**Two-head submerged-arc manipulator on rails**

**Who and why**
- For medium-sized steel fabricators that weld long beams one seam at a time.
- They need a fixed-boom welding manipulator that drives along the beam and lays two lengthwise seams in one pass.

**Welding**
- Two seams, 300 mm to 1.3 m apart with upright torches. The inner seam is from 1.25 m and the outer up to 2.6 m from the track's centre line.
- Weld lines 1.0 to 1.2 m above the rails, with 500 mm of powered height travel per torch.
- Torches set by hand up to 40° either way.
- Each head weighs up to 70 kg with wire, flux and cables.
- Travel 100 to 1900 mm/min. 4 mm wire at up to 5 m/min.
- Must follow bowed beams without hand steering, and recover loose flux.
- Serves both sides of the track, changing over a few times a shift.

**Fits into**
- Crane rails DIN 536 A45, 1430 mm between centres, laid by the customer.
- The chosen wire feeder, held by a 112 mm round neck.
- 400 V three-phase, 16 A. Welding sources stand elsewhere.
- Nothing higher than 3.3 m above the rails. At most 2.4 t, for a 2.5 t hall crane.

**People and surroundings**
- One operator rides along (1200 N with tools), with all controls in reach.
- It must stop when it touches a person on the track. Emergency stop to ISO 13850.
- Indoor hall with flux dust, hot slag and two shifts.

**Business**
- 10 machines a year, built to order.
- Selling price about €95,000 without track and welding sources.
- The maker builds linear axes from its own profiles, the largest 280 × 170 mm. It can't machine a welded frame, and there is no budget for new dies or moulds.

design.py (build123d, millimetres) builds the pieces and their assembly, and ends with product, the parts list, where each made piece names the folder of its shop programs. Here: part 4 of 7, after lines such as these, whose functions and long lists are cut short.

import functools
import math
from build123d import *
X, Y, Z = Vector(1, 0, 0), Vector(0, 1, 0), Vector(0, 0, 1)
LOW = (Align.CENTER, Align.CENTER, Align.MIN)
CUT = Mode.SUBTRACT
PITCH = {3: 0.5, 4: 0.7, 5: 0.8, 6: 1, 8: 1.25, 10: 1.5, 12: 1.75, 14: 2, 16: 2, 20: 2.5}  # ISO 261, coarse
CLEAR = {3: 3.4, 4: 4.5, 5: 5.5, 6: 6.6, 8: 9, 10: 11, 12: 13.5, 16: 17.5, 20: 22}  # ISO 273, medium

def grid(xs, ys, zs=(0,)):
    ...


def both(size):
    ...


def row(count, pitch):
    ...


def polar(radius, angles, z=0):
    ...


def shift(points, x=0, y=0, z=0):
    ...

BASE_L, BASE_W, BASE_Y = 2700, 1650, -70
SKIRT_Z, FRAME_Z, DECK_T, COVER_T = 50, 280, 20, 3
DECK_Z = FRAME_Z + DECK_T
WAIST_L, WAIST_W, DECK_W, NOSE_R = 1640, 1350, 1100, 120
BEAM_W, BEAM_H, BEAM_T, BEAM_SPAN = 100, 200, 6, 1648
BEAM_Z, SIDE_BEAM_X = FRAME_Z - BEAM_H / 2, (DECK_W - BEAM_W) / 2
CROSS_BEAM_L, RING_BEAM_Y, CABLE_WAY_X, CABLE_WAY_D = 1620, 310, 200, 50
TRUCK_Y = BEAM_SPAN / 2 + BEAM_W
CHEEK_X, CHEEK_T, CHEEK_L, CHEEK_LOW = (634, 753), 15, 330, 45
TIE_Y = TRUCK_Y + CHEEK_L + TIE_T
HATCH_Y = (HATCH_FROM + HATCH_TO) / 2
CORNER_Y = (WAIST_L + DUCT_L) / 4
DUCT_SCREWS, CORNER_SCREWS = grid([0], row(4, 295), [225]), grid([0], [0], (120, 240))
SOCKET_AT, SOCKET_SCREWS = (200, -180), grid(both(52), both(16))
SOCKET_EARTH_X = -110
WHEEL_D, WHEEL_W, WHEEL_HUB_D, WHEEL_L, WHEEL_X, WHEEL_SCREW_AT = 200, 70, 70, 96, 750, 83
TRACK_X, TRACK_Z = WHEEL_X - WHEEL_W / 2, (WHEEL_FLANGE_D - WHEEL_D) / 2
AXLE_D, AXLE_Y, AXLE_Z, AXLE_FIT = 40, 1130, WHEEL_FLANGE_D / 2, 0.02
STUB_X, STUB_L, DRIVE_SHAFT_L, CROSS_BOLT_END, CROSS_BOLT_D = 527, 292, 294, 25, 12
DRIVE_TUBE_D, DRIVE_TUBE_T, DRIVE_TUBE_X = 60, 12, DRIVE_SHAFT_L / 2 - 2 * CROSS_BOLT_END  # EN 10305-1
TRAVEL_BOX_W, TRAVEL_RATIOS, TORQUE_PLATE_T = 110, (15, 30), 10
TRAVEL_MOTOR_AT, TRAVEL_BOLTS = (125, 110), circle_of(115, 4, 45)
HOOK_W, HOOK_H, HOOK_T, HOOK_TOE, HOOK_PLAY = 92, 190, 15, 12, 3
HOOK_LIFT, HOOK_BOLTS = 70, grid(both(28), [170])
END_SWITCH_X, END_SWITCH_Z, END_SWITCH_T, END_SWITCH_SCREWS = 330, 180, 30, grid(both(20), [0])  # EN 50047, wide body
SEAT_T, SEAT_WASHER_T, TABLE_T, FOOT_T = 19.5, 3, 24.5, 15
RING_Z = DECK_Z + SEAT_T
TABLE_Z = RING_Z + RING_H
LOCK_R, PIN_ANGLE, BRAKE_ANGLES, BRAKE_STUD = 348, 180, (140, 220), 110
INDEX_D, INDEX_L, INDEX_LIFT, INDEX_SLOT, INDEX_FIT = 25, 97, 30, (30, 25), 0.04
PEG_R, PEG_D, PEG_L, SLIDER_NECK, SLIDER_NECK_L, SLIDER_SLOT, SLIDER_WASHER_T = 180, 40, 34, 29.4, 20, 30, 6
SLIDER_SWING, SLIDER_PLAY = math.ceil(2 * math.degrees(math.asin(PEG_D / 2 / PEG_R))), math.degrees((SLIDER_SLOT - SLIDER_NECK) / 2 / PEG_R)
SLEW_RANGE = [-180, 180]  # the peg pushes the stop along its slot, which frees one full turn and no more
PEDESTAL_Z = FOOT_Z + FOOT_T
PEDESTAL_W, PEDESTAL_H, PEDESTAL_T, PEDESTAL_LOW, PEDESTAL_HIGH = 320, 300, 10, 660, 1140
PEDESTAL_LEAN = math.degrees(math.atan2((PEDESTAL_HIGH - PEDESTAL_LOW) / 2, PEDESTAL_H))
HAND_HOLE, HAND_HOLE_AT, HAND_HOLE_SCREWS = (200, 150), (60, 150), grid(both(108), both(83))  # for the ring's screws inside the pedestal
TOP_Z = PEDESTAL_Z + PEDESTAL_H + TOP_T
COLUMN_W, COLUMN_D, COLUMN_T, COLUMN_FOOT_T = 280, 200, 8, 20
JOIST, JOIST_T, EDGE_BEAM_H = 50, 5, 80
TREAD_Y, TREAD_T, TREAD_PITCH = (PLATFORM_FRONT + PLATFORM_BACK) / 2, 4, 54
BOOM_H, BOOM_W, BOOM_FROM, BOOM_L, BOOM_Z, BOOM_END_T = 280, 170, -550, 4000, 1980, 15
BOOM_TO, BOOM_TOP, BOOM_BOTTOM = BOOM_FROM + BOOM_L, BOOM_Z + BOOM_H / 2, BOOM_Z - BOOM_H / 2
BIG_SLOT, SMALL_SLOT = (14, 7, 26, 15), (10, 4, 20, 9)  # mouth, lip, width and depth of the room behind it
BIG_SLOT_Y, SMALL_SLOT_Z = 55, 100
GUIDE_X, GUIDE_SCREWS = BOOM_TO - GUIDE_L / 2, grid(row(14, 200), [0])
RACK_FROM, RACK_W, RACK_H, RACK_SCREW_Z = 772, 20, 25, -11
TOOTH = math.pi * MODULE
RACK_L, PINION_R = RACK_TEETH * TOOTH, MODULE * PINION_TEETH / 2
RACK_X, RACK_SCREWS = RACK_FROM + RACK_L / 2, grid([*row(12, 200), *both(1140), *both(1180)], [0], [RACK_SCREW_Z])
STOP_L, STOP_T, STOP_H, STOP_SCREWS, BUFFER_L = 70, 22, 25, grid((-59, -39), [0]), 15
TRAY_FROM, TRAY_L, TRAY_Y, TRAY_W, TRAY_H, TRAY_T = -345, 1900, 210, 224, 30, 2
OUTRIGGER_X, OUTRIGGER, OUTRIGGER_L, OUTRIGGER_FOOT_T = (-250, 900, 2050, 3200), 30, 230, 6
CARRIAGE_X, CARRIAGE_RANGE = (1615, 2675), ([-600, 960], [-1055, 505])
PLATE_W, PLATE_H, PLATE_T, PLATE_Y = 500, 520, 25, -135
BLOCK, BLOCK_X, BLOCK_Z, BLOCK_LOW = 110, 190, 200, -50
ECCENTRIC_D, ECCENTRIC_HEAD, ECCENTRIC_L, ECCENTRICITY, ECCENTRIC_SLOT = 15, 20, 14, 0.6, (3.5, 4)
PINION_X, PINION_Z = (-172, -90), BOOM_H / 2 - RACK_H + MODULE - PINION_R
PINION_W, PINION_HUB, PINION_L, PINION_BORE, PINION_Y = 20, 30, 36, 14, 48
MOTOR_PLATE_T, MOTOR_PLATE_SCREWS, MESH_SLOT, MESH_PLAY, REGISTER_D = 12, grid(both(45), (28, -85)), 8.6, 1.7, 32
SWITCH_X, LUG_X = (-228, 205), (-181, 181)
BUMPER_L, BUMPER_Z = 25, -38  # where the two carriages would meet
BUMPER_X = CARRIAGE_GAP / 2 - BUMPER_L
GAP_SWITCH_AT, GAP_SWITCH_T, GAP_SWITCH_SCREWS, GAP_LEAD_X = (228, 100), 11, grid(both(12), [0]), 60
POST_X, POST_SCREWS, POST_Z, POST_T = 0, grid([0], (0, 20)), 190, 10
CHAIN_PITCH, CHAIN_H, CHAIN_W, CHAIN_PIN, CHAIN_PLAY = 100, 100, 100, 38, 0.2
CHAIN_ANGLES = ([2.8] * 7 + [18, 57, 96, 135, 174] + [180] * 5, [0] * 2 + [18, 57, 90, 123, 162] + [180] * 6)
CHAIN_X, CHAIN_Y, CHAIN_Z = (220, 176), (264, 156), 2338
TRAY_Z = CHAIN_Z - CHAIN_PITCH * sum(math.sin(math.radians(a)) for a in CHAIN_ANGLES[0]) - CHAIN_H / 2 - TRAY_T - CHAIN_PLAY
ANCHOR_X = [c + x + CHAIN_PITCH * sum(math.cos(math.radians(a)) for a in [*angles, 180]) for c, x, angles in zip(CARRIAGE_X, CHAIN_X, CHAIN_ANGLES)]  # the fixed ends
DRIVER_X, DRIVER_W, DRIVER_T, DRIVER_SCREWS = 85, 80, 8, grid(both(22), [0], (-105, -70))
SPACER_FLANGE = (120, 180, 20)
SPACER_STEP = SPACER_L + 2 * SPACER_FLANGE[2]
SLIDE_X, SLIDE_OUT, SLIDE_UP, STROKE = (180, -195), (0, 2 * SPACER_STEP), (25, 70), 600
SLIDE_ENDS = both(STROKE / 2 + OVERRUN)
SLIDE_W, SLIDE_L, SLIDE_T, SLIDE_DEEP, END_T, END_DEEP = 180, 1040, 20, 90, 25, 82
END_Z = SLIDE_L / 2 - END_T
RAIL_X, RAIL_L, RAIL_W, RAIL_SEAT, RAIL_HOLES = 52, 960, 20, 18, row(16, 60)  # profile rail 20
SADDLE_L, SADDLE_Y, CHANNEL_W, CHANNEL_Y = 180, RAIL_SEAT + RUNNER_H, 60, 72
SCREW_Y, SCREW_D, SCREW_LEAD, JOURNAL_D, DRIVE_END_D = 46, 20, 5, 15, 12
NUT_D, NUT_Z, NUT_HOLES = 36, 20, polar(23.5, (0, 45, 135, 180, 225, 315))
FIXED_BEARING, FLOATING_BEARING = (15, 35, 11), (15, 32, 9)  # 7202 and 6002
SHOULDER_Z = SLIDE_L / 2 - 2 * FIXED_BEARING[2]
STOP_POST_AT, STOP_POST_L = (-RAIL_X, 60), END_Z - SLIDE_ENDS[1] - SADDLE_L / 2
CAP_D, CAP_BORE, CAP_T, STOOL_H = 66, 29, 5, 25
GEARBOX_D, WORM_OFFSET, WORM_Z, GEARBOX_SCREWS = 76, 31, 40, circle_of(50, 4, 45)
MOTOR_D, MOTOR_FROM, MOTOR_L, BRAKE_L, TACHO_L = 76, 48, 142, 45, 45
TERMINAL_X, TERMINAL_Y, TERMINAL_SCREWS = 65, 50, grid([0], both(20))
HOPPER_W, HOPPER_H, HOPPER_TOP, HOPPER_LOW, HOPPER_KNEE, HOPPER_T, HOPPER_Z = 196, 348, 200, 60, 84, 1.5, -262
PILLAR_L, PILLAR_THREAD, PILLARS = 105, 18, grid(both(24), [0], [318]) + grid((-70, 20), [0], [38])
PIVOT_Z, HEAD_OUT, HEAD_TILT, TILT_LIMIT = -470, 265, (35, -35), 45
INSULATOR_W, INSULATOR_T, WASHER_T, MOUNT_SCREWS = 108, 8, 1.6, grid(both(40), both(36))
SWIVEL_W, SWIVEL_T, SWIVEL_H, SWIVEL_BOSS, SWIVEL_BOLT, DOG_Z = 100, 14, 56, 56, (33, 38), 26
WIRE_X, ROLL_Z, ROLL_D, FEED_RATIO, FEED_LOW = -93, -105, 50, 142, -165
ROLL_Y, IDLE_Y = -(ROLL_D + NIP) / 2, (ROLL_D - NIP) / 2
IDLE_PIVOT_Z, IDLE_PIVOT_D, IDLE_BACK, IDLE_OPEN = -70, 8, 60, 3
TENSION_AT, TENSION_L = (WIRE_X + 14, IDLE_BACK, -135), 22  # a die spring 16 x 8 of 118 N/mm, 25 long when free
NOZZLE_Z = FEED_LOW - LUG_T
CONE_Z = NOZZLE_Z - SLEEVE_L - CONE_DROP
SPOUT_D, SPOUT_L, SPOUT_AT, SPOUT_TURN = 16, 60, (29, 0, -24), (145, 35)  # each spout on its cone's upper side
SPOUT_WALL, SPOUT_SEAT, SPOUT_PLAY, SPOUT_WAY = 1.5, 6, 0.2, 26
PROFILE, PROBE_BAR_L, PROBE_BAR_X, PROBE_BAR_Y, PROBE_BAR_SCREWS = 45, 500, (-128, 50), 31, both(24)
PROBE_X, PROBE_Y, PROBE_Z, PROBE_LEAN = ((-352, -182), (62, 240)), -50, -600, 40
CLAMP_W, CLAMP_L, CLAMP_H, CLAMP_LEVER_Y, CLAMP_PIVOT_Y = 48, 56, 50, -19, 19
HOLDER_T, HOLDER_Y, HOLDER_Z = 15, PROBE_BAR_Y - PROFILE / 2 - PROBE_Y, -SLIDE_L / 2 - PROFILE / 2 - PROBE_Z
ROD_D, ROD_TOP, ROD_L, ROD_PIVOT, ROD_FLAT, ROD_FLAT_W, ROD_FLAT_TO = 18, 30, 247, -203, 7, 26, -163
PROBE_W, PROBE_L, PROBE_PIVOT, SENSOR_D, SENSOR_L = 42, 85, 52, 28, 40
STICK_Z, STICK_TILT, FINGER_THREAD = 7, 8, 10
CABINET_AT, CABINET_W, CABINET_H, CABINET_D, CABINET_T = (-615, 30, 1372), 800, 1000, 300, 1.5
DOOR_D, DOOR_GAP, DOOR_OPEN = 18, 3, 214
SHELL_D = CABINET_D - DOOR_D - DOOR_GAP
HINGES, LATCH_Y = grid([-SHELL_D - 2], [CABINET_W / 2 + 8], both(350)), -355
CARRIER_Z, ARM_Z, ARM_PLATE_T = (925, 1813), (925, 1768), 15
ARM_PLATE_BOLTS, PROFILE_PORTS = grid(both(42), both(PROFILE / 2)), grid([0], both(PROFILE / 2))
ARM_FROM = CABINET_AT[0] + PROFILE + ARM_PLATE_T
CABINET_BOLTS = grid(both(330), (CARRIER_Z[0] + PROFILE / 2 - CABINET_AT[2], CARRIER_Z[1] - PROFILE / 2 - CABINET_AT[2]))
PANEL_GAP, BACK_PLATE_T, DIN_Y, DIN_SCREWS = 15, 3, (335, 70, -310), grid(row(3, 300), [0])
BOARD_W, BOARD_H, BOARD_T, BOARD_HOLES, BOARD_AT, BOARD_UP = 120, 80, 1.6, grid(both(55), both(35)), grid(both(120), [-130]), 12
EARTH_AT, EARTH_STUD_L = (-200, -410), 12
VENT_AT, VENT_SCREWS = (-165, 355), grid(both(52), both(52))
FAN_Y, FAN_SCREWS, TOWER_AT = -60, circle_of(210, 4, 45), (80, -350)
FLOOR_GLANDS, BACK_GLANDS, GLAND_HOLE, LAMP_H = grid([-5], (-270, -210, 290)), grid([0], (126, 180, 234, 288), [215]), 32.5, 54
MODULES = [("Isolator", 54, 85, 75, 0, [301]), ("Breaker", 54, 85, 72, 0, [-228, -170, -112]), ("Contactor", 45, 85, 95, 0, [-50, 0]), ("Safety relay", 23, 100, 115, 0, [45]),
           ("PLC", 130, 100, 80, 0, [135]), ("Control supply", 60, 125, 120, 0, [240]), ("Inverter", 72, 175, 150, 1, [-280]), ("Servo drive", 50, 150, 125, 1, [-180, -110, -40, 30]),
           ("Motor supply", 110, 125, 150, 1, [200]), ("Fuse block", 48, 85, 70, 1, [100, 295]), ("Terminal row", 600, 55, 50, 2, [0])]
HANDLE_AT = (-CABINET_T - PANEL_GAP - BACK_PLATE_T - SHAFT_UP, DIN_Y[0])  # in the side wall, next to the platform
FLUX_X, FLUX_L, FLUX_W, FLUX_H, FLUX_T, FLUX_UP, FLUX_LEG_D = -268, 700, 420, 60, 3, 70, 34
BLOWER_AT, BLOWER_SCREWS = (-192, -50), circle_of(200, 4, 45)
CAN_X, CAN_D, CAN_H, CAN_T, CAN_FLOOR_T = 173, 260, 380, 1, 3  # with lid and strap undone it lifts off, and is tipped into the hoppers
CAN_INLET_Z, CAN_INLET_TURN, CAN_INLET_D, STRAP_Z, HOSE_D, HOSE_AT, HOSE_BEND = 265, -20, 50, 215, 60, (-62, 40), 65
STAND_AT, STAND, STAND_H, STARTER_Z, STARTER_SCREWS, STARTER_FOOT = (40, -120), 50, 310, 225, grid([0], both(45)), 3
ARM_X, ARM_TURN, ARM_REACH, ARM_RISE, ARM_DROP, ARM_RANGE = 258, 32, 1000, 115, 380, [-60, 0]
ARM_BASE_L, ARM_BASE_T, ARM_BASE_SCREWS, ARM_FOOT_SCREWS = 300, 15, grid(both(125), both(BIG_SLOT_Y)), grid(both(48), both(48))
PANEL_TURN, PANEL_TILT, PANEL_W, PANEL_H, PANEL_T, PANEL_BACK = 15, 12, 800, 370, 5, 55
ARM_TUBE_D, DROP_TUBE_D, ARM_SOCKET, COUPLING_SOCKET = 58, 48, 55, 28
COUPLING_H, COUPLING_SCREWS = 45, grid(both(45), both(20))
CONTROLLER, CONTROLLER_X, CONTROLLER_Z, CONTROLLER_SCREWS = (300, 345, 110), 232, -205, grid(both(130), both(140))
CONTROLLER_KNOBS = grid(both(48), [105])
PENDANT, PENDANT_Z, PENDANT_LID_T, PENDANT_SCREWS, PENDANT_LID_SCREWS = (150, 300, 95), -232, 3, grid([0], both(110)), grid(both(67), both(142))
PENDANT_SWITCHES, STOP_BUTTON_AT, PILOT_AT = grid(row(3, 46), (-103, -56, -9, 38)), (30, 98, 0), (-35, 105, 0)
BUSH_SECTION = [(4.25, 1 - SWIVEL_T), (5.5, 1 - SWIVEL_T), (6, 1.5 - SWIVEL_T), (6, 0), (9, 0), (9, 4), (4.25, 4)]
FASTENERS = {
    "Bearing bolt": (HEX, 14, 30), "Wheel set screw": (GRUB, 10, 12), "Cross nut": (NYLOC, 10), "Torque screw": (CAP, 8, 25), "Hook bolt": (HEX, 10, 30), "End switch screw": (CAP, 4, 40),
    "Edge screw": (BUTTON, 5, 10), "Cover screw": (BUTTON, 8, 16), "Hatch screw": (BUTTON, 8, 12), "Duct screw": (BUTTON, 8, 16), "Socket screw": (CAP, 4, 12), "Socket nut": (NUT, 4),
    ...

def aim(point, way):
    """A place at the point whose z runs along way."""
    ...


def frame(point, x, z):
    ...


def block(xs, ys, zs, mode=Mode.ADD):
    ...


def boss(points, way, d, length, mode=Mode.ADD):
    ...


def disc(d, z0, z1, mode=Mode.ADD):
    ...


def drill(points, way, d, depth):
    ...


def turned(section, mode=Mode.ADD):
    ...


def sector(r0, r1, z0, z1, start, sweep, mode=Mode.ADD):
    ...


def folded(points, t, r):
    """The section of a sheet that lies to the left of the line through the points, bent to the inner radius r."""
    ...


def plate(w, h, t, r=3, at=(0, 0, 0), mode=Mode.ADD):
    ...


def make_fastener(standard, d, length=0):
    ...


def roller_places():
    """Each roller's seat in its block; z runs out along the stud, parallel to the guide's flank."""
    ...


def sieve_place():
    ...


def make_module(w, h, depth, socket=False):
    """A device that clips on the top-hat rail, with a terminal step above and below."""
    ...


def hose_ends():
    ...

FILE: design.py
# ---- Control panel

def make_arm_base():
    with BuildPart() as part:
        plate(ARM_BASE_L, BOOM_W, ARM_BASE_T, 8)
        drill(ARM_BASE_SCREWS, Z, CLEAR[10], ARM_BASE_T)
        drill(ARM_FOOT_SCREWS, Z, 8, ARM_BASE_T)
    return part.part


def make_arm_foot():
    with BuildPart() as part:
        plate(124, 124, 12, 12)
        turned([(0, 12), (50, 12), (44, 30), (44, 70), (0, 70)])
        turned([(0, 8), (34.05, 8), (34.05, 20.05), (30.05, 20.05), (30.05, 70), (0, 70)], CUT)
        sector(30, 39, 60, 70, ARM_RANGE[0] + ARM_TURN, ARM_RANGE[1] - ARM_RANGE[0] + 20, CUT)
        drill(ARM_FOOT_SCREWS, Z, CLEAR[8], 12)
    return part.part


def make_arm_elbow(spigot):
    """The corner lies at the origin; one socket looks along -y, the other down."""
    with BuildPart() as part:
        with BuildLine(Plane.YZ):
            FilletPolyline((-100, 0), (0, 0), (0, 70 - ARM_RISE if spigot else -115), radius=38)
        with BuildSketch(Plane.XZ.offset(100)):
            Circle(34)
        sweep()
        drill([(0, -ARM_SOCKET, 0)], -Y, ARM_TUBE_D, 100)
        if not spigot:
            boss([(0, -ARM_SOCKET, 0)], Y, 70, ARM_SOCKET + 34)  # with a round cover
            boss([(0, 34, 0)], Y, 62, 3)
            drill([(0, 0, -ARM_SOCKET)], -Z, DROP_TUBE_D, 100)
        else:
            disc(60, 8.05 - ARM_RISE, 70 - ARM_RISE)
            disc(68, 8.05 - ARM_RISE, 20 - ARM_RISE)
            sector(29, 38, 61 - ARM_RISE, 69 - ARM_RISE, 0, 20)
    return part.part


def make_arm_coupling():
    with BuildPart() as part:
        plate(112, 60, 10, 6)
        block(both(30), both(26), (10, 45))
        boss([(-34, 0, COUPLING_H)], X, 56, 68)
        boss([(-52, 0, COUPLING_H)], X, 16, 18)  # tilt clamp and its lever
        block((-60, -50), both(6), (COUPLING_H - 6, COUPLING_H + 50))
        with Locations(Pos(0, 0, COUPLING_H) * Rot(-PANEL_TILT, 0, 0)):
            Cylinder(29, COUPLING_H, align=LOW)
            boss(grid(both(16), [-20], [36]), -Y, 10, 11)  # heads of its clamp screws
            drill(grid(both(16), [-28], [36]), -Y, 5, 3)
            drill([(0, 0, COUPLING_SOCKET)], Z, DROP_TUBE_D, COUPLING_H)
        drill(COUPLING_SCREWS, Z, CLEAR[6], 10)
    return part.part


def make_panel():
    back = PANEL_BACK + PANEL_T
    with BuildPart() as part:
        extrude(Plane.YZ * folded([(back, -PANEL_H), (back, 0), (-40, 0)], PANEL_T, 7), PANEL_W / 2, both=True)
        drill(COUPLING_SCREWS, -Z, CLEAR[6], PANEL_T)
        drill([(side + x, back, CONTROLLER_Z + z) for side in both(CONTROLLER_X) for x, z, _ in CONTROLLER_SCREWS], -Y, CLEAR[6], PANEL_T)
        drill(grid(both(CONTROLLER_X), [back], [CONTROLLER_Z]), -Y, 22, PANEL_T)
        drill([(x, back, PENDANT_Z + z) for x, z, _ in PENDANT_SCREWS], -Y, CLEAR[6], PANEL_T)
    return part.part


def make_controller_case():
    w, h, depth = CONTROLLER
    with BuildPart() as part:
        plate(w, h, depth, 6)
        block(both(w / 2 - 8), (3 - h / 2, h / 2 - 8), (depth - 4, depth), CUT)
        block(both(w / 2), (-112, -105), (depth - 4, depth + 2))
        boss(grid(both(70), [-h / 2], [35]), -Y, 26, 6)
        for side in both(1):  # heads of the case's screws
            boss(grid([side * w / 2], both(h / 2 - 20), (20, depth - 20)), X * side, 9, 3)
        drill(CONTROLLER_SCREWS, Z, 6, 10)
    return part.part


def make_controller_face():
    w, h, _ = CONTROLLER
    with BuildPart() as part:
        block(both(w / 2 - 8), (-105, h / 2 - 8), (0, 3))
        drill(CONTROLLER_KNOBS, Z, 6.35, 3)
        for x, y, _ in CONTROLLER_KNOBS:  # displays
            plate(66, 22, 1, 2, at=(x, y + 42, 2), mode=CUT)
        for spot in grid((-45, -5, 35, 75), (10, 42)) + grid(row(3, 34), (-72, -42)):  # keys
            plate(26, 22, 1.5, 4, at=(spot[0], spot[1], 3))
        boss(grid([-82], (10, 42), [3]), Z, 24, 1.5)  # start and stop
        boss([(20 - w / 2, -75, 3)], Z, 12, 12)  # catch of the cover
    return part.part


def make_controller_flap():
    w, h, _ = CONTROLLER
    with BuildPart() as part:
        block(both(w / 2 - 8), (3 - h / 2, -112), (0, 3))
    return part.part


def make_knob(d, height):
    with BuildPart() as part:
        turned([(0, 0), (d / 2, 0), (d / 2, 0.3 * height), (0.36 * d, 0.4 * height), (0.32 * d, height), (0, height)])
        disc(6.35, -3, 0)
        block(both(0.08 * d), both(0.46 * d), (0.3 * height, height + 2))
    return part.part


def make_pendant_box():
    w, h, depth = PENDANT
    with BuildPart() as part:
        plate(w, h, depth, 8)
        plate(w - 6, h - 6, depth, 5, at=(0, 0, 7), mode=CUT)
        boss(PENDANT_LID_SCREWS, Z, 13, depth)
        drill(shift(PENDANT_LID_SCREWS, z=depth), -Z, 4, 12)
        drill(PENDANT_SCREWS, Z, 6, 7)
        block(both(36), (-h / 2, 3 - h / 2), (depth / 2 - 16, depth / 2 + 16), CUT)
    return part.part


def make_pendant_plug():
    with BuildPart() as part:
        plate(94, 44, 22, 4)
        plate(84, 38, 62, 8)
        block(both(52), both(8), (16, 44))
        turned([(0, 62), (19, 62), (19, 82), (14, 90), (0, 90)])
    return part.part


def make_pendant_lid():
    with BuildPart() as part:
        plate(*PENDANT[:2], PENDANT_LID_T, 8)
        drill(PENDANT_LID_SCREWS, Z, CLEAR[4], PENDANT_LID_T)
        drill([*PENDANT_SWITCHES, PILOT_AT], Z, 16, PENDANT_LID_T)
        drill([STOP_BUTTON_AT], Z, 22.3, PENDANT_LID_T)  # IEC 60947-5-1
    return part.part


def make_switch_body():
    with BuildPart() as part:
        disc(16, -32, 0)
        plate(30, 32, 4, 3, at=(0, 3, 0))
        disc(6.35, 1, 4, CUT)
    return part.part


def make_stop_body():
    with BuildPart() as part:
        turned([(0, -47), (10, -47), (10, -14), (11, -14), (11, 0), (30, 0), (30, 1.5), (15, 1.5), (15, 14), (0, 14)])
    return part.part


def make_stop_head():
    with BuildPart() as part:
        disc(40, 20, 39)
        fillet(part.edges().group_by(Axis.Z)[-1], 9)
        disc(20, 14, 20)
    return part.part


# ---- Places

HERE, FRONT, SIDE, FLIP = Location(), Rot(90, 0, 0), frame((0, 0, 0), Y, X), Rot(180, 0, 0)
PLACED = {}


def at(frames, *places):
    return [f * p for f in frames for p in places]


def aimed(frames, points, way=Z, **by):
    return at(frames, *[aim(p, way) for p in shift(points, **by)])


def up(frames, z):
    return at(frames, Pos(0, 0, z))


def copies(name, piece, places):
    PLACED[name] = places
    return [place * piece for place in places]


def fasteners(name, places):
    return copies(name, make_fastener(*FASTENERS[name]), places)


BASE = [Pos(0, BASE_Y, 0)]
ENDS = at(BASE, Rot(0, 0, 180), HERE)
CABLE_WAYS = [aim((x, y + side * BEAM_W / 2, BEAM_Z), Y * side) for x in both(CABLE_WAY_X) for side in both(1)
              for y in (*both(RING_BEAM_Y), *[BASE_Y + y for y in both(TRUCK_Y - BEAM_W / 2)])]
HATCHES = at(ENDS, Pos(0, HATCH_Y, DECK_Z))
SOCKET = at(HATCHES[:1], Pos(*SOCKET_AT, COVER_T))
DUCTS = at(ENDS, Pos(WAIST_W / 2, 0, 0))
CORNERS = at(DUCTS, Pos(0, -CORNER_Y, 0), Pos(0, CORNER_Y, 0))
DUCT_PLACES = aimed(DUCTS, DUCT_SCREWS, X) + aimed(CORNERS, CORNER_SCREWS, X)
AXLES = at(ENDS, *[frame((0, AXLE_Y, AXLE_Z), -Y, X * side) for side in both(1)])
WHEELS = at(up(AXLES, WHEEL_X), FLIP)
WHEEL_BEARINGS = at(AXLES, Pos(0, 0, CHEEK_X[0]) * FLIP, Pos(0, 0, CHEEK_X[1] + CHEEK_T))
CROSS_BOLTS = grid([0], [0], (DRIVE_TUBE_X + CROSS_BOLT_END, STUB_X + CROSS_BOLT_END))
TRAVEL_BOX = at(BASE, Pos(0, -AXLE_Y, AXLE_Z) * SIDE)
TRAVEL_WORM = at(TRAVEL_BOX, Pos(0, 75, 0) * SIDE)
TRAVEL_MOTOR = at(TRAVEL_BOX, Pos(*TRAVEL_MOTOR_AT, TRAVEL_BOX_W / 2))
HOOKS = at(ENDS, *[frame((side * TRACK_X, TIE_Y + HOOK_T / 2, TRACK_Z + HOOK_LIFT), X * side, -Y * side) * Pos(0, 0, -HOOK_T / 2) for side in both(1)])

HOOK_SCREWS = aimed(ENDS, [(x + u, TIE_Y + HOOK_T, TRACK_Z + v) for x in both(TRACK_X) for u, v, _ in HOOK_BOLTS], Y)
END_SWITCHES = at(ENDS, frame((END_SWITCH_X, TIE_Y, END_SWITCH_Z), -X, Y))

RING, TABLE, PEDESTAL = [Pos(0, 0, RING_Z)], [Pos(0, 0, TABLE_Z)], [Pos(0, 0, PEDESTAL_Z)]
PEG, SLIDER = [Pos(PEG_R, 0, TABLE_Z) * FLIP], [Pos(-PEG_R, 0, RING_Z)]
SLIDER_WASHER = at(up(SLIDER, -SLIDER_NECK_L), FLIP)
BRAKES = [Rot(0, 0, a) * Pos(LOCK_R, 0, RING_Z + BRAKE_STUD) for a in BRAKE_ANGLES]
INDEX = aimed(TABLE, polar(LOCK_R, [PIN_ANGLE]), z=TABLE_T)
INDEX_GUIDES, PEDESTAL_COVER = up(INDEX, -TABLE_T), at(PEDESTAL, frame((-PEDESTAL_W / 2, *HAND_HOLE_AT), -Y, -X))
PEDESTAL_END = Pos(0, (PEDESTAL_LOW + PEDESTAL_HIGH) / 4, PEDESTAL_H / 2) * Rot(90 - PEDESTAL_LEAN, 0, 0) * Pos(0, -4, 0)
PLATFORM = [Pos(0, 0, TOP_Z + JOIST)]
HANGER, TREAD = at(PLATFORM, Pos(0, -COLUMN_D / 2, 0)), at(PLATFORM, Pos(0, TREAD_Y, 0))

BOOM_ENDS = [frame((BOOM_FROM, 0, BOOM_Z), -Y, -X), frame((BOOM_TO, 0, BOOM_Z), Y, X)]
GUIDES = [Pos(GUIDE_X, -BIG_SLOT_Y, BOOM_TOP), Pos(GUIDE_X, -BIG_SLOT_Y, BOOM_BOTTOM) * FLIP]
RACK = [Pos(RACK_X, -BOOM_W / 2, BOOM_TOP)]
TRACK_STOPS = [frame((CARRIAGE_X[k] + LUG_X[k] + CARRIAGE_RANGE[k][k] + side * BUFFER_L, -BOOM_W / 2, BOOM_Z - SMALL_SLOT_Z), X * -side, -Y) for k, side in enumerate(both(1))]
OUTRIGGERS = [frame((x, BOOM_W / 2, BOOM_Z), -X, Y) for x in OUTRIGGER_X]
OUTRIGGER_SCREWS = at(OUTRIGGERS, Pos(0, -SMALL_SLOT_Z, 0), Pos(0, SMALL_SLOT_Z, 0))

CARRIAGES = [Pos(x, PLATE_Y, BOOM_Z) for x in CARRIAGE_X]
BLOCKS = at(CARRIAGES, *[Rot(0, turn, 0) * Pos(x, PLATE_T, BLOCK_Z) for turn in (0, 180) for x in both(BLOCK_X)])
ROLLERS = at(BLOCKS, *[aim(*place) for place in roller_places()])
LUGS = [c * frame((x, PLATE_T, -SMALL_SLOT_Z), X * side, Y) for c, x, side in zip(CARRIAGES, LUG_X, both(1))]
BUMPERS = [c * frame((-side * BUMPER_X, PLATE_T, BUMPER_Z), X * -side, Y) for c, side in zip(CARRIAGES, both(1))]
NIP_GUARDS = [c * frame((x, PLATE_T, PINION_Z), -X, Y) for c, x in zip(CARRIAGES, PINION_X)]
GAP_SWITCH = at(CARRIAGES[:1], frame((GAP_SWITCH_AT[0], PLATE_T, GAP_SWITCH_AT[1]), -X, Y))
ECCENTRIC_LOCKS = at(CARRIAGES, *[aim((side * (BLOCK_X + ECCENTRIC_D / 2), PLATE_T / 2, z), X * side) for side in both(1) for z in both(BLOCK_Z)])
CARRIAGE_BOXES = [c * frame((x, -MOTOR_PLATE_T, PINION_Z), Z, -Y) for c, x in zip(CARRIAGES, PINION_X)]
CARRIAGE_MOTORS = at(CARRIAGE_BOXES, Pos(MOTOR_FROM, -WORM_OFFSET, WORM_Z) * SIDE)
PINION_SHAFTS = [g * Rot(0, 0, math.degrees(((g.position.X - RACK_FROM) % TOOTH - TOOTH / 2) / PINION_R)) for g in CARRIAGE_BOXES]
PINIONS = up(PINION_SHAFTS, -MOTOR_PLATE_T - PINION_Y)
POSTS = at(CARRIAGES, Pos(POST_X, 0, POST_Z) * FRONT)
DRIVERS = at(CARRIAGES, Pos(DRIVER_X, PLATE_T, CHAIN_Z - CHAIN_H / 2 - BOOM_Z))
CHAIN_ENDS = [Pos(c + x, y, CHAIN_Z) for c, x, y in zip(CARRIAGE_X, CHAIN_X, CHAIN_Y)]


def chain_links(k):
    """Each link at its leading pivot: along the upper run, round the bend and back along the tray."""
    pivot, links = CHAIN_ENDS[k].position, []
    for angle in CHAIN_ANGLES[k]:
        links.append(Pos(pivot) * Rot(0, angle, 0) * Pos(CHAIN_PITCH, 0, 0))
        pivot = links[-1].position
    return links


CHAIN_ANCHORS = [Pos(x, y, TRAY_Z + TRAY_T + CHAIN_H / 2 + CHAIN_PLAY) * Rot(0, 0, 180) for x, y in zip(ANCHOR_X, CHAIN_Y)]
CHAIN_PINS = [at([CHAIN_ENDS[k], *chain_links(k)], aim((0, -CHAIN_W / 2, 0), -Y), aim((0, CHAIN_W / 2, 0), Y)) for k in (0, 1)]
SPACER_ROOT = at(CARRIAGES[1:], Pos(SLIDE_X[1], 0, 0) * FRONT)
SPACER_FLANGES = at(SPACER_ROOT, HERE, Pos(0, 0, SPACER_STEP) * Rot(0, 0, 90) * FLIP, Pos(0, 0, SPACER_STEP) * Rot(0, 0, 90), Pos(0, 0, 2 * SPACER_STEP) * FLIP)
PROP = at(CARRIAGES[1:], Pos(SLIDE_X[1] + SPACER_FLANGE[0] / 2 + 1, 0, -SPACER_FLANGE[0] / 2))

SADDLES = [c * Pos(x, -SLIDE_DEEP - out, 0) for c, x, out in zip(CARRIAGES, SLIDE_X, SLIDE_OUT)]
SLIDES = [s * Pos(0, 0, z) for s, z in zip(SADDLES, SLIDE_UP)]
RAILS = at(SLIDES, *[frame((x, RAIL_SEAT, 0), Z, Y) for x in both(RAIL_X)])
SCREWS = [s * Pos(0, SCREW_Y, 0) * Rot(0, 0, turn) for s, turn in zip(SLIDES, (180, 0))]
BALL_NUTS = at(SADDLES, Pos(0, SCREW_Y, NUT_Z))
FIXED_BEARINGS = at(SCREWS, Pos(0, 0, SHOULDER_Z), Pos(0, 0, SHOULDER_Z + FIXED_BEARING[2]))
FLOATING_BEARINGS = up(SCREWS, -END_Z - FLOATING_BEARING[2])
SLIDE_BOXES = up(SCREWS, SLIDE_L / 2 + CAP_T + STOOL_H)
SLIDE_MOTORS = at(SLIDE_BOXES, Pos(MOTOR_FROM, WORM_OFFSET, WORM_Z) * SIDE)
TERMINALS = [s * Pos(side * TERMINAL_X, TERMINAL_Y, SLIDE_L / 2) * Rot(0, 0, 90 - 90 * side) for s, side in zip(SLIDES, (1, -1))]
STOP_POSTS = at(SLIDES, Pos(*STOP_POST_AT, -END_Z), Pos(*STOP_POST_AT, END_Z) * FLIP)
BELLOWS_L = END_Z - SADDLE_L / 2
HOPPERS = at(SLIDES, Pos(0, -PILLAR_L, HOPPER_Z))
SIEVE_SCREWS = at(HOPPERS, sieve_place())

MOUNTS = at(SLIDES, Pos(0, 0, PIVOT_Z) * FRONT)
SWIVELS = up(MOUNTS, INSULATOR_T)
MOUNT_WASHERS = aimed(SWIVELS, MOUNT_SCREWS, z=SWIVEL_T + BUSH_SECTION[-1][1])
HEADS = [s * Pos(0, -HEAD_OUT, PIVOT_Z) * Rot(0, tilt, 0) for s, tilt in zip(SLIDES, HEAD_TILT)]
DRIVE_ROLLS, IDLE_ROLLS = aimed(HEADS, [(WIRE_X, ROLL_Y, ROLL_Z)], X), aimed(HEADS, [(WIRE_X, IDLE_Y, ROLL_Z)], X)
IDLE_PIVOTS, TENSIONERS = aimed(HEADS, [(WIRE_X + 15, IDLE_Y, IDLE_PIVOT_Z)], X), aimed(HEADS, [TENSION_AT], Y)
NOZZLES = at(HEADS, Pos(WIRE_X, 0, NOZZLE_Z))
CONES = [h * Pos(WIRE_X, 0, CONE_Z) * Rot(0, 0, turn) for h, turn in zip(HEADS, SPOUT_TURN)]
SPOUTS = up(aimed(CONES, [SPOUT_AT], X + Z), -SPOUT_SEAT)
PROBE_BARS = [s * Pos(x, PROBE_BAR_Y, -(SLIDE_L + PROFILE) / 2) * SIDE for s, x in zip(SLIDES, PROBE_BAR_X)]
CLAMPS = [s * Pos(x, PROBE_Y, PROBE_Z) for s, xs in zip(SLIDES, PROBE_X) for x in xs]
CLAMP_LEVERS = at(CLAMPS, frame((-CLAMP_W / 2, CLAMP_LEVER_Y, 0), Z, -X))
CLAMP_KNOBS = aimed(CLAMPS, [(CLAMP_W / 2 + HOLDER_T, CLAMP_PIVOT_Y, 0)], X)
PROBES = at(CLAMPS, Pos(-ROD_FLAT - PROBE_W / 2, 0, ROD_PIVOT) * Rot(-PROBE_LEAN, 0, 0) * Pos(0, 0, -PROBE_PIVOT))

CABINET = [Pos(CABINET_AT)]
CARRIERS = [Pos(CABINET_AT[0] + PROFILE / 2, CABINET_AT[1], z) * FRONT for z in CARRIER_Z]
ARM_PLATES = [Pos(ARM_FROM - ARM_PLATE_T, 0, z) * SIDE for z in ARM_Z] + [frame((-COLUMN_W / 2, 0, z), -Y, -X) for z in ARM_Z]
CARRIER_SCREWS = at(ARM_PLATES[:1], *map(Pos, ARM_PLATE_BOLTS)) + at(ARM_PLATES[1:2], *map(Pos, ARM_PLATE_BOLTS[1::2]))
ROOF, FLOOR = at(CABINET, Pos(-SHELL_D / 2, 0, CABINET_H / 2 - CABINET_T)), at(CABINET, Pos(-SHELL_D / 2, 0, -CABINET_H / 2))
DOOR = at(CABINET, Pos(-CABINET_D, 0, 0))
LATCH, HANDLE = at(DOOR, frame((0, LATCH_Y, 0), Z, -X)), at(CABINET, Pos(HANDLE_AT[0], -CABINET_W / 2, HANDLE_AT[1]) * FRONT)
EARTH_STUDS = aimed(CABINET, [(EARTH_AT[0], CABINET_W / 2 - CABINET_T, EARTH_AT[1])], -Y) + aimed(DOOR, [(CABINET_T, -EARTH_AT[0], EARTH_AT[1])], X)
EARTH_STUDS += aimed(SOCKET, [(SOCKET_EARTH_X, 0, -COVER_T)], -Z)
CABINET_BACK = at(CABINET, frame((0, 0, 0), -Y, -X))
CABINET_SCREWS = at(CABINET_BACK, *map(Pos, CABINET_BOLTS))
GEAR_FACE = up(CABINET_BACK, CABINET_T + PANEL_GAP + BACK_PLATE_T)
TOP_HATS, BOARDS = at(GEAR_FACE, *[Pos(0, y, 0) for y in DIN_Y]), at(GEAR_FACE, *map(Pos, BOARD_AT))
VENT, FAN = at(CABINET, Pos(VENT_AT[0], -CABINET_W / 2, VENT_AT[1]) * FRONT), at(ROOF, Pos(0, FAN_Y, CABINET_T))
TOWER = at(ROOF, Pos(*TOWER_AT, CABINET_T))
GLANDS = aimed(FLOOR, FLOOR_GLANDS, -Z) + aimed(CABINET, BACK_GLANDS, X)
SLOT_NUTS = up(at(TRACK_STOPS, *map(Pos, STOP_SCREWS)) + OUTRIGGER_SCREWS + CARRIER_SCREWS + CABINET_SCREWS + at(CLAMPS, Pos(0, HOLDER_Y, HOLDER_Z) * FRONT), -SMALL_SLOT[1])


def module(name):
    _, w, h, depth, rail, xs = next(m for m in MODULES if m[0] == name)
    return copies(name, make_module(w, h, depth, name == "Isolator"), [TOP_HATS[rail] * Pos(x, 0, 0) for x in xs])


FLUX = [Pos(FLUX_X, 0, BOOM_TOP + FLUX_UP + FLUX_T)]
BLOWER, STARTER = at(FLUX, Pos(*BLOWER_AT)), at(FLUX, Pos(STAND_AT[0], STAND_AT[1] - STAND / 2, STARTER_Z) * FRONT)
CANISTER, LID = at(FLUX, Pos(CAN_X, 0, CAN_FLOOR_T) * Rot(0, 0, CAN_INLET_TURN)), at(FLUX, Pos(CAN_X, 0, CAN_FLOOR_T + CAN_H))
HOSE_SPAN = hose_ends()[1] - hose_ends()[0]

ARM_BASE = [Pos(ARM_X, 0, BOOM_TOP)]
ARM_KNEE = at(ARM_BASE, Pos(0, 0, ARM_BASE_T + ARM_RISE) * Rot(0, 0, ARM_TURN))
ARM_TIP = at(ARM_KNEE, Pos(0, -ARM_REACH, 0))
PANEL = at(ARM_TIP, Pos(0, 0, COUPLING_H - ARM_DROP) * Rot(0, 0, PANEL_TURN - ARM_TURN) * Rot(PANEL_TILT, 0, 0) * Pos(0, 0, -COUPLING_H))
CONTROLLERS = at(PANEL, *[Pos(x, PANEL_BACK, CONTROLLER_Z) * FRONT for x in both(CONTROLLER_X)])
PENDANT_BOX = at(PANEL, Pos(0, PANEL_BACK, PENDANT_Z) * FRONT)
PENDANT_FACE = up(PENDANT_BOX, PENDANT[2] + PENDANT_LID_T)
PENDANT_PLUG = at(PENDANT_BOX, frame((0, -PENDANT[1] / 2, PENDANT[2] / 2), X, -Y))
STOP_BUTTON = at(PENDANT_FACE, Pos(STOP_BUTTON_AT))


# ---- Materials and bought units

BLACK_STEEL, GREY_STEEL, ZINC_STEEL = ("mild steel S235", "#1b1c1c paint"), ("mild steel S235", "light grey paint"), ("mild steel S235", "zinc steel")
DARK_STEEL, SHAFT_STEEL, TURNED_STEEL = ("mild steel S235", "blackened steel"), ("steel C45", "blackened steel"), ("free-cutting steel 11SMnPb30", "zinc steel")
BRIGHT_STEEL, RACK_STEEL = ("mild steel S235", "bright steel"), ("steel C45", "bright steel")
BLACK_SHEET, CABINET_SHEET, STAINLESS = ("steel DC01", "#1b1c1c paint"), ("steel DC01", "#d3d3cb paint"), ("stainless steel 304", "stainless steel")
ALUMINIUM, BLACK_ALUMINIUM = ("aluminium 6061-T6", "aluminium"), ("aluminium 6061-T6", "#1b1c1c anodised aluminium")
EXTRUSION, ALUMINIUM_SHEET = ("aluminium 6063-T6", "aluminium"), ("aluminium 5052-H32", "aluminium")
COPPER, BRASS, PHENOLIC = ("copper", "copper"), ("brass C360", "brass"), ("phenolic laminate", "#8a5a36 plastic")

TRAVEL_UNIT = "double worm gearbox 450:1, hollow shaft 40, with brake motor 400 V 0.37 kW 1400 rpm and encoder"
CARRIAGE_UNIT = "worm gearbox 180:1 with DC motor 48 V 150 W 3000 rpm, tachometer and encoder, keyed shaft 14"
SLIDE_UNIT = "worm gearbox 15:1 with DC motor 48 V 150 W 3000 rpm, spring brake 24 V 1 N m and tachometer, hollow shaft 12"
WIRE_DRIVE = "submerged arc feed unit, gearbox 142:1, motor 32 V 7 A with tachometer and straightener"
WHEEL_BEARING = "two-bolt cast flange with sealed insert ball bearing, series 208, shaft 40, bolts 144 apart"
SLEWING_RING = "four-point ball slewing bearing 440 x 648 x 56, no gear, sealed"
SLEW_LEVER = "adjustable clamping lever M16 x 110 with brass pad, lever 108 mm"
SAFETY_EDGE = "pressure-sensitive safety edge 1640 long, two channels, on its rail"
CAM_ROLLER = "cam roller bearing KR32, stud M12 x 1.5, sealed"
CABLE_CHAIN = "nylon cable chain, pitch 100, 100 x 100, radius 150"
PROFILE_RAIL = "profile rail and carriage 20, standard, 960 long, 17.8 kN"
BALL_SCREW = "ball screw and nut 20 x 5, thread 993 long, ends machined, 15.2 kN"
THRUST_BEARING, END_BEARING = "angular contact ball bearing 7202 B 2RS", "deep groove ball bearing 6002 2RS"
TERMINAL_BOX = "terminal box 50 x 64 x 48 with gland and keyed 14-pole elbow plug"
ROD_LEVER, STAR_KNOB = "adjustable clamping lever M8 x 40, lever 63 mm, orange", "seven-lobe hand knob 40 with an M8 x 30 stud"
PROBE_SENSOR = "two-axis inductive joystick sensor 12 V, spring centred"
DOOR_HINGE, DOOR_LATCH = "weld-on lift-off hinge 14 x 80", "quarter-turn cabinet latch with key-locked wing knob and ramped cam"
SIGNAL_TOWER = "signal tower 24 V LED, red and green"
FLUX_BLOWER, FILTER_HEAD = "side-channel blower 400 V 0.85 kW with CEE plug", "clip-on filter head 260 with cartridge and shaker"
SUPPORT_ARM = "control panel support arm, reach 1000, with friction swivel and tilt coupling"
WELD_CONTROLLER = "submerged arc weld controller 40 V"
PENDANT_CASE, PENDANT_SWITCH = "die-cast enclosure 150 x 300 x 95 with keyed 42-pole connector", "selector switch 16 mm, 24 V 3 A"
SPRUNG_SWITCH = "selector switch 16 mm, three positions, sprung to the middle, 24 V 3 A"
EMERGENCY_STOP = "emergency stop button 22 mm, 40 mm head with yellow disc, 2 NC"
BELLOWS = ("pleated way cover 178 x 60, 95 to 715 long", "fabric", "black plastic", 160)


def male(d, z0, z1, pitch=None):
    return {"male": True, "d": d, "pitch": pitch or PITCH[d], "from": [0, 0, z0], "to": [0, 0, z1]}


def tapped(points, way, d, depth, pitch=None):
    return [{"male": False, "d": d, "pitch": pitch or PITCH[d], "from": list(p), "to": list(Vector(p) + way * depth)} for p in points]


SMALL_GLAND = ("brass cable gland M12 x 1.5, cable 7 mm, long thread", "brass", "nickel", 14, [male(12, 0, -9, 1.5)])


def made(name, stock, threads=()):
    return name, {"folder": name.lower().replace(" ", "_"), "material": stock[0], "finish": stock[1], **({"threads": threads} if threads else {})}


def bought(name, sold_as, *facts):
    return name, {"bought": sold_as, **dict(zip(("material", "finish", "grams", "threads"), facts))}


# ---- Naming copies, joints and steps

def each(*names):
    return [f"{name}-{n + 1}" for name in names for n in range(len(PLACED[name]))]


def share(k, *names, among=2):
    """The copies that belong to the k-th of several like groups."""
    return [copy for name in names for copy in each(name)[k * len(PLACED[name]) // among:(k + 1) * len(PLACED[name]) // among]]


def place_of(copy):
    name, _, n = copy.rpartition("-")
    return PLACED[name][int(n) - 1]


def way_of(place, way=Z):
    return (place * Pos(way)).position - place.position


def joined(how, firsts, seconds):
    """Pairs two lists, each copy of the shorter with its share of the longer."""
    count = max(len(firsts), len(seconds))
    return [[firsts[n * len(firsts) // count], seconds[n * len(seconds) // count], how] for n in range(count)]


def welds(*pairs):
    return [join for a, b in pairs for join in joined("weld", each(a), each(b))]


def joint(name, on, place, kind="hinge", way=Z, moves=None, **more):
    return {"name": name, "type": kind, "on": on, "moves": moves or name, "at": list(place.position), "axis": list(way_of(place, way)), **more}


def geared(follows, drive, ratio, between):
    return {"follows": follows, "drive": drive, "ratio": ratio, "between": between, "unit": True}


def put(names, way=None, travel=100):
    names = [names] if isinstance(names, str) else names
    return [{"put": names} if way is None else {"put": names, "from": list(way), "travel": travel}]


def lead(names, *moves):
    """Copies that need several moves, listed from their place outward."""
    return [{"put": [names] if isinstance(names, str) else names, "path": [list(move) for move in moves]}]


def one_by_one(names, way, travel=100):
    return [step for name in names for step in put(name, way, travel)]


def axial(names, travel=None, own=Z):
    """Copies that come in along their own axes, like ones with the same way in one step."""
    steps = {}
    for copy in names:
        steps.setdefault((copy.rpartition("-")[0], *(round(v, 6) + 0.0 for v in way_of(place_of(copy), own))), []).append(copy)
    return [{"put": same, "from": way, "travel": travel or FASTENERS[name][-1] + 8} for (name, *way), same in steps.items()]


def spread(names, travel, out):
    """Screws with no straight way in: each comes from the side, toward the middle of their pattern."""
    middle = sum((place_of(copy).position for copy in names), Vector()) / len(names)
    return [step for copy in names for step in lead(copy, way_of(place_of(copy)) * travel, (place_of(copy).position - middle).normalized() * out)]


def group(name, steps, *moves):
    """Built aside, after the groups that go into it, and then put in."""
    return [*[s for s in steps if "group" in s], {"group": name, "steps": [s for s in steps if "group" not in s]}, *lead("@" + name, *moves)]


# ---- Bodies, joins and joints

ON_COLUMN = (
    "Slewing outer ring", "Turntable", "Ring guard", "Outer ring screw", "Slew peg", "Peg buffer", "Index guide", "Index guide screw", "Index detent",
    "Foot plug", "Pedestal cover", "Pedestal cover screw", "Pedestal foot", "Pedestal side", "Pedestal cable side",
    "Pedestal grommet", "Pedestal end", "Pedestal top", "Flange bolt", "Flange nut", "Brake screw", "Brake lever", "Column foot", "Column", "Column head", "Strut",
    "Column bolt", "Joist", "Edge beam", "Rung", "Joist cap", "Edge beam cap", "Platform hanger", "Column doubler", "Platform bolt", "Tread plate", "Tread screw", "Boom",
    "Boom end", "Boom end screw", "Column slot bar", "Boom bolt", "Guide slot bar", "V guide", "Guide screw", "Rack", "Rack screw", "Slot block", "Stop screw",
    "Outrigger foot", "Outrigger", "Chain tray", "Tray divider", "Chain anchor", "Anchor nut", "Outrigger screw", "Arm plate", "Cabinet arm", "Arm screw", "Arm root screw", "Cabinet carrier", "Carrier cap",
    "Carrier screw", "Cabinet shell", "Cabinet roof", "Cabinet floor", "Hinge pin half", "Plate spacer", "Back plate", "Cabinet screw", "Top-hat rail", "Top-hat screw",
    "Top-hat nut", "Isolator", "Isolator shaft", "Isolator handle", "Fuse block", "Breaker", "Contactor", "Safety relay", "PLC", "Control supply", "Inverter", "Servo drive", "Motor supply", "Terminal row", "Standoff",
    "Tracker board", "Board screw", "Vent", "Vent screw", "Roof fan", "Fan screw", "Tower foot", "Green lamp", "Red lamp", "Tower cap", "Cabinet gland", "Gland nut", "Flux tray",
    "Stand", "Tray leg", "Flux tray screw", "Blower", "Blower plug", "Blower screw", "Starter", "Starter screw", "Canister floor", "Canister", "Canister inlet",
    "Inlet cuff", "Inlet baffle", "Canister ring", "Cradle", "Filter lid", "Lid clip", "Shaker handle", "Strap", "Suction hose", "Hose clip", "Arm base", "Arm base screw", "Arm foot", "Arm foot screw")
ON_CARRIAGE = (
    "Roller block", "Block screw", "Eccentric pin", "Eccentric lock screw", "Carriage buffer", "Roller stud", "Nip guard", "Nip guard screw", "Lug screw", "Track switch", "Motor plate", "Motor plate screw",
    "Gearbox screw", "Carriage gearbox", "Carriage motor stator", "Carriage tachometer", "Box post", "Post screw", "Junction box", "Box screw", "Driver screw",
    "Chain end", "Chain screw", "Chain nut", "Saddle", "Rail carriage", "Runner screw", "Nut block", "Nut block screw", "Ball nut", "Nut screw")
ON_SLIDE = (
    "Slide plate", "Profile rail", "Rail screw", "Top plate", "Top plate screw", "Bottom plate", "Bottom plate screw", "Thrust bearing outer ring",
    "End bearing outer ring", "Bearing cap", "Stool", "Stool screw", "Slide gearbox", "Slide motor stator", "Slide brake", "Slide tachometer", "Stop post",
    "Limit switch", "Limit screw", "Face screw", "Terminal box", "Elbow plug", "Terminal box screw", "Pillar", "Hopper back", "Hopper side", "Hopper front", "Flux valve", "Valve seal", "Sieve",
    "Clinch nut", "Sieve screw", "Hopper screw", "Valve screw", "Valve gland", "Insulator", "Swivel block", "Insulating bush", "Mount washer", "Mount screw",
    "Swivel bolt", "Dog screw", "Bar cap", "Bar screw", "Probe holder", "Holder screw", "Rod clamp", "Clamp lever stud", "Clamp lever", "Star knob stud", "Star knob",
    "Probe rod", "Rod circlip", "Sensor screw", "Probe screw", "Probe body", "Probe gland", "Probe sensor", "Probe nose", "Nose screw")
ON_HEAD = (
    "Swivel stud", "Band", "Band cap", "Band screw", "Feed gearbox", "Feed motor stator", "Feed tachometer", "Feed plate", "Idle spring", "Straightener",
    "Straightener roll", "Current lug", "Lug bolt", "Lug nut", "Lug keeper screw", "Nozzle", "Contact tip", "Nozzle sleeve", "Sleeve screw", "Cone collar", "Flux cone", "Cone nose", "Cone screw", "Flux spout")
ON_DOOR = (
    "Hinge socket half", "Door", "Door seal", "Latch body")
ON_PANEL = (
    "Arm swivel", "Arm tube", "Arm elbow", "Arm drop tube", "Arm coupling", "Panel", "Coupling screw", "Coupling nut", "Controller case", "Controller face",
    "Controller flap", "Controller knob", "Controller screw", "Pendant box", "Pendant plug", "Pendant screw", "Pendant lid", "Lid screw", "Switch body", "Switch knob", "Held switch body", "Held switch knob",
    "Pilot lamp", "Stop button body", "Stop button head")
SPACER_ARM = ("Spacer", "Spacer flange", "Spacer screw", "Spacer root screw", "Spacer nut", "Spacer bolt", "Outer saddle screw", "Spacer gusset", "Prop screw")
SIDES = ("Inner", "Outer")


def chain_of(k):
    first, count = k * len(CHAIN_ANGLES[0]), len(CHAIN_ANGLES[k])
    return each("Chain link")[first:first + count] + each("Chain pin")[2 * (first + k):2 * (first + k + count + 1)]


def slot_nuts(*screws):
    """The slot nuts that these screws go into."""
    return [min(each("Slot nut"), key=lambda nut: (place_of(nut).position - place_of(screw).position).length) for screw in screws]


def axle(k):
    wheel = ("Guide wheel-1", "Plain wheel-1", "Plain wheel-2", "Guide wheel-2")[k]
    return [wheel, f"Axle key-{k + 1}", *share(k, "Stub axle", "Wheel set screw", "Bearing inner ring", among=4)]


def bodies():
    found = {
        "base": [],
        "travel": ["Axle key-5"] + each("Drive shaft", "Drive tube", "Cross bolt", "Cross nut", "Travel worm wheel"),
        "travel worm": each("Travel worm"), "travel rotor": each("Travel motor rotor"), **{f"wheel {k + 1}": axle(k) for k in range(4)},
        "column": each(*ON_COLUMN) + ["Stop block-3", "Stop block-4", "Buffer-1", "Buffer-2", "Panel nut-2", "Panel nut-4", "Earth stud-1", "Earth nut-1"] + each("Slot nut")[:-4],
        "slew stop": each("Stop ring", "Stop slider", "Slider washer", "Slider bolt", "Slider nut"),
        "index pin": each("Index pin", "Index circlip"), "door": each(*ON_DOOR) + ["Panel nut-1", "Earth stud-2", "Earth nut-2"], "latch": each("Latch spindle", "Latch cam"), "panel": each(*ON_PANEL) + ["Panel nut-3"],
    }
    for k, side in enumerate(SIDES):
        n = k + 1
        mount = each(*SPACER_ARM) + each("Dowel")[2:] if k else each("Saddle screw", "Gap switch", "Gap switch screw") + each("Dowel")[:2]
        found[f"carriage {n}"] = share(k, *ON_CARRIAGE) + each(*[f"{side} {name}" for name in ("carriage plate", "chain driver", "top bellows", "bottom bellows")]) + [f"Stop block-{n}", f"Stop block-{n + 4}"] + chain_of(k) + mount
        found[f"slide {n}"] = share(k, *ON_SLIDE) + each(f"{side} probe bar") + slot_nuts(*share(k, "Holder screw"))
        for body, names in {"head": ON_HEAD, "pinion": ("Pinion", "Pinion set screw", "Carriage worm wheel"), "carriage rotor": ("Carriage motor rotor",),
                            "ball screw": ("Ball screw", "Thrust bearing inner ring", "End bearing inner ring", "Lock nut", "Screw key", "Slide worm wheel"),
                            "slide rotor": ("Slide motor rotor",), "wire feed": ("Drive roll",), "feed rotor": ("Feed motor rotor",), "idle arm": ("Idle arm",), "idle roll": ("Idle roll",)}.items():
            found[f"{body} {n}"] = share(k, *names)
    found.update({f"roller {k + 1}": [copy] for k, copy in enumerate(each("Roller"))})
    found.update({f"probe {k + 1}": share(k, "Probe stick", "Probe finger", among=4) for k in range(4)})
    return found


def joins():
    return [
        *welds(("Side beam", "Deck"), ("Ring beam", "Deck"), ("Cheek", "Cross beam"), ("Cheek", "Tie"), ("Eye plate", "Cheek"), ("Eye plate", "Cross beam"),
               ("Cover side", "End cover"), ("Cover back", "Cover side"), ("Stop slider", "Stop ring"), ("Ring guard", "Turntable"), ("Column", "Column foot"), ("Column", "Column head"), ("Strut", "Column"), ("Strut", "Column head"), ("Column doubler", "Column"),
               *[(wall, end) for wall in ("Pedestal side", "Pedestal cable side") for end in ("Pedestal foot", "Pedestal top", "Pedestal end")],
               ("Edge beam cap", "Edge beam"), ("Outrigger", "Outrigger foot"), ("Outrigger", "Chain tray"), ("Hopper front", "Hopper side"), ("Hopper back", "Hopper side"), ("Swivel stud", "Band"),
               ("Cabinet roof", "Cabinet shell"), ("Cabinet floor", "Cabinet shell"), ("Hinge pin half", "Cabinet shell"), ("Hinge socket half", "Door"),
               ("Stand", "Flux tray"), ("Cradle", "Stand"), ("Inlet baffle", "Canister"), ("Canister", "Canister floor"), ("Canister inlet", "Canister")),
        *[[beam, side, "weld"] for beam in each("Cross beam", "Ring beam") for side in each("Side beam")],
        *joined("weld", each("Rung"), ["Joist-1", "Edge beam-1"]), *joined("weld", each("Rung"), ["Joist-2"]), *joined("weld", ["Platform hanger-1"], ["Joist-2", "Rung-3", "Rung-6"]),
        *[[stud, f"Side beam-{1 if place_of(stud).position.X < 0 else 2}", "weld"] for stud in each("Duct stud")], ["Torque plate-1", "Cross beam-1", "weld"], ["Joist cap-1", "Joist-1", "weld"], [*each("Chain tray"), "weld"], ["Tray divider-1", "Chain tray-2", "weld"],
        *joined("press", each("Dowel"), each("Saddle") + each("Spacer flange")[::2]), *joined("press", each("Clinch nut"), each("Sieve")), *joined("weld", each("Flux spout"), each("Flux cone")),
        *joined("press", each("Cone nose"), each("Flux cone")), *joined("snap", each("Rod circlip"), each("Probe rod")), *joined("glue", each("Valve seal"), each("Flux valve")),
        *joined("press", each("Bar cap"), each("Inner probe bar", "Outer probe bar")), *joined("press", each("Carrier cap"), each("Cabinet carrier")),
        *[[copy, f"Top-hat rail-{rail + 1}", "clamp"] for name, _, _, _, rail, _ in MODULES for copy in each(name)],
        *[[f"{side} {end} bellows-1", f"{to}-{k + 1}", "glue"] for k, side in enumerate(SIDES) for end in ("top", "bottom") for to in ("Saddle", f"{end.title()} plate")],  # by self-adhesive hook-and-loop tape, which peels off for greasing
        *[[copy, min(each("Cross beam", "Ring beam"), key=lambda beam: abs(place_of(beam).position.Y - place_of(copy).position.Y)), "snap"] for copy in each("Beam grommet")],
        *joined("snap", each("Cover grommet"), each("End cover")), ["Pedestal grommet-1", "Pedestal cable side-1", "snap"], ["Index circlip-1", "Index pin-1", "snap"],
        ["Slew peg-1", "Turntable-1", "press"], ["Peg buffer-1", "Slew peg-1", "press"], ["Foot plug-1", "Pedestal foot-1", "press"], ["Door seal-1", "Door-1", "glue"], ["Filter lid-1", "Canister-1", "clamp"], *joined("tie", each("Strap"), each("Canister", "Stand")),
        ["Inlet cuff-1", "Canister inlet-1", "press"], ["Canister ring-1", "Canister-1", "press"], ["Isolator shaft-1", "Isolator-1", "clamp"],
        *joined("press", ["Suction hose-1"], each("Blower", "Filter lid")), *joined("clamp", each("Hose clip"), ["Suction hose-1"]),
        *joined("weld", each("Earth stud"), each("Cabinet shell", "Door", "Drive hatch")),
    ]

def joints():
    found = [
        joint("travel", "base", TRAVEL_BOX[0]), joint("travel worm", "base", TRAVEL_WORM[0]), joint("travel rotor", "base", TRAVEL_MOTOR[0]),
        *[joint(f"wheel {k + 1}", "base", Pos(place.position), way=X) for k, place in enumerate(up(AXLES, WHEEL_X))],
        joint("slew", "base", TABLE[0], moves="column", range=SLEW_RANGE, after={"index pin": INDEX_LIFT}, holds_by=["Brake screw-1", "Ring seat-1"]),
        joint("slew stop", "base", RING[0], range=list(both(SLIDER_SWING))),
        joint("index pin", "column", INDEX[0], "slide", range=[0, INDEX_LIFT], holds_by="hand"),
        joint("door", "column", CABINET[0] * Pos(HINGES[0]), way=-Z, range=[0, DOOR_OPEN], after={"latch": 90}, lifts_off=True, holds_by=["Latch cam-1", "Cabinet shell-1"]),
        joint("latch", "door", LATCH[0], holds_by=["Latch spindle-1", "Latch body-1"]),
        joint("panel", "column", ARM_KNEE[0], range=ARM_RANGE, holds_by=["Arm swivel-1", "Arm foot-1"]),
    ]
    for k, n in enumerate((1, 2)):
        found += [
            joint(f"carriage {n}", "column", CARRIAGES[k], "slide", X, range=CARRIAGE_RANGE[k], after={f"carriage {2 - k}": CARRIAGE_RANGE[1 - k][1 - k]}),
            joint(f"pinion {n}", f"carriage {n}", PINIONS[k]), joint(f"carriage rotor {n}", f"carriage {n}", CARRIAGE_MOTORS[k]),
            joint(f"slide {n}", f"carriage {n}", SLIDES[k], "slide", range=[end - SLIDE_UP[k] for end in SLIDE_ENDS]),
            joint(f"ball screw {n}", f"slide {n}", SCREWS[k]), joint(f"slide rotor {n}", f"slide {n}", SLIDE_MOTORS[k]),
            joint(f"head {n}", f"slide {n}", HEADS[k], way=Y, range=[end - HEAD_TILT[k] for end in both(TILT_LIMIT)], holds_by=[f"Swivel block-{n}", f"Swivel stud-{n}"]),
            joint(f"wire feed {n}", f"head {n}", DRIVE_ROLLS[k]), joint(f"feed rotor {n}", f"head {n}", HEADS[k]),
            joint(f"idle arm {n}", f"head {n}", IDLE_PIVOTS[k], range=[0, IDLE_OPEN]), joint(f"idle roll {n}", f"idle arm {n}", IDLE_ROLLS[k]),
        ]
    found += [joint(f"roller {k + 1}", f"carriage {2 * k // len(ROLLERS) + 1}", place) for k, place in enumerate(ROLLERS)]
    return found + [joint(f"probe {k + 1}", f"slide {k // 2 + 1}", place, "ball", range=list(both(STICK_TILT)), holds_by="load") for k, place in enumerate(up(PROBES, STICK_Z))]  # the work deflects them against the sensor's own spring
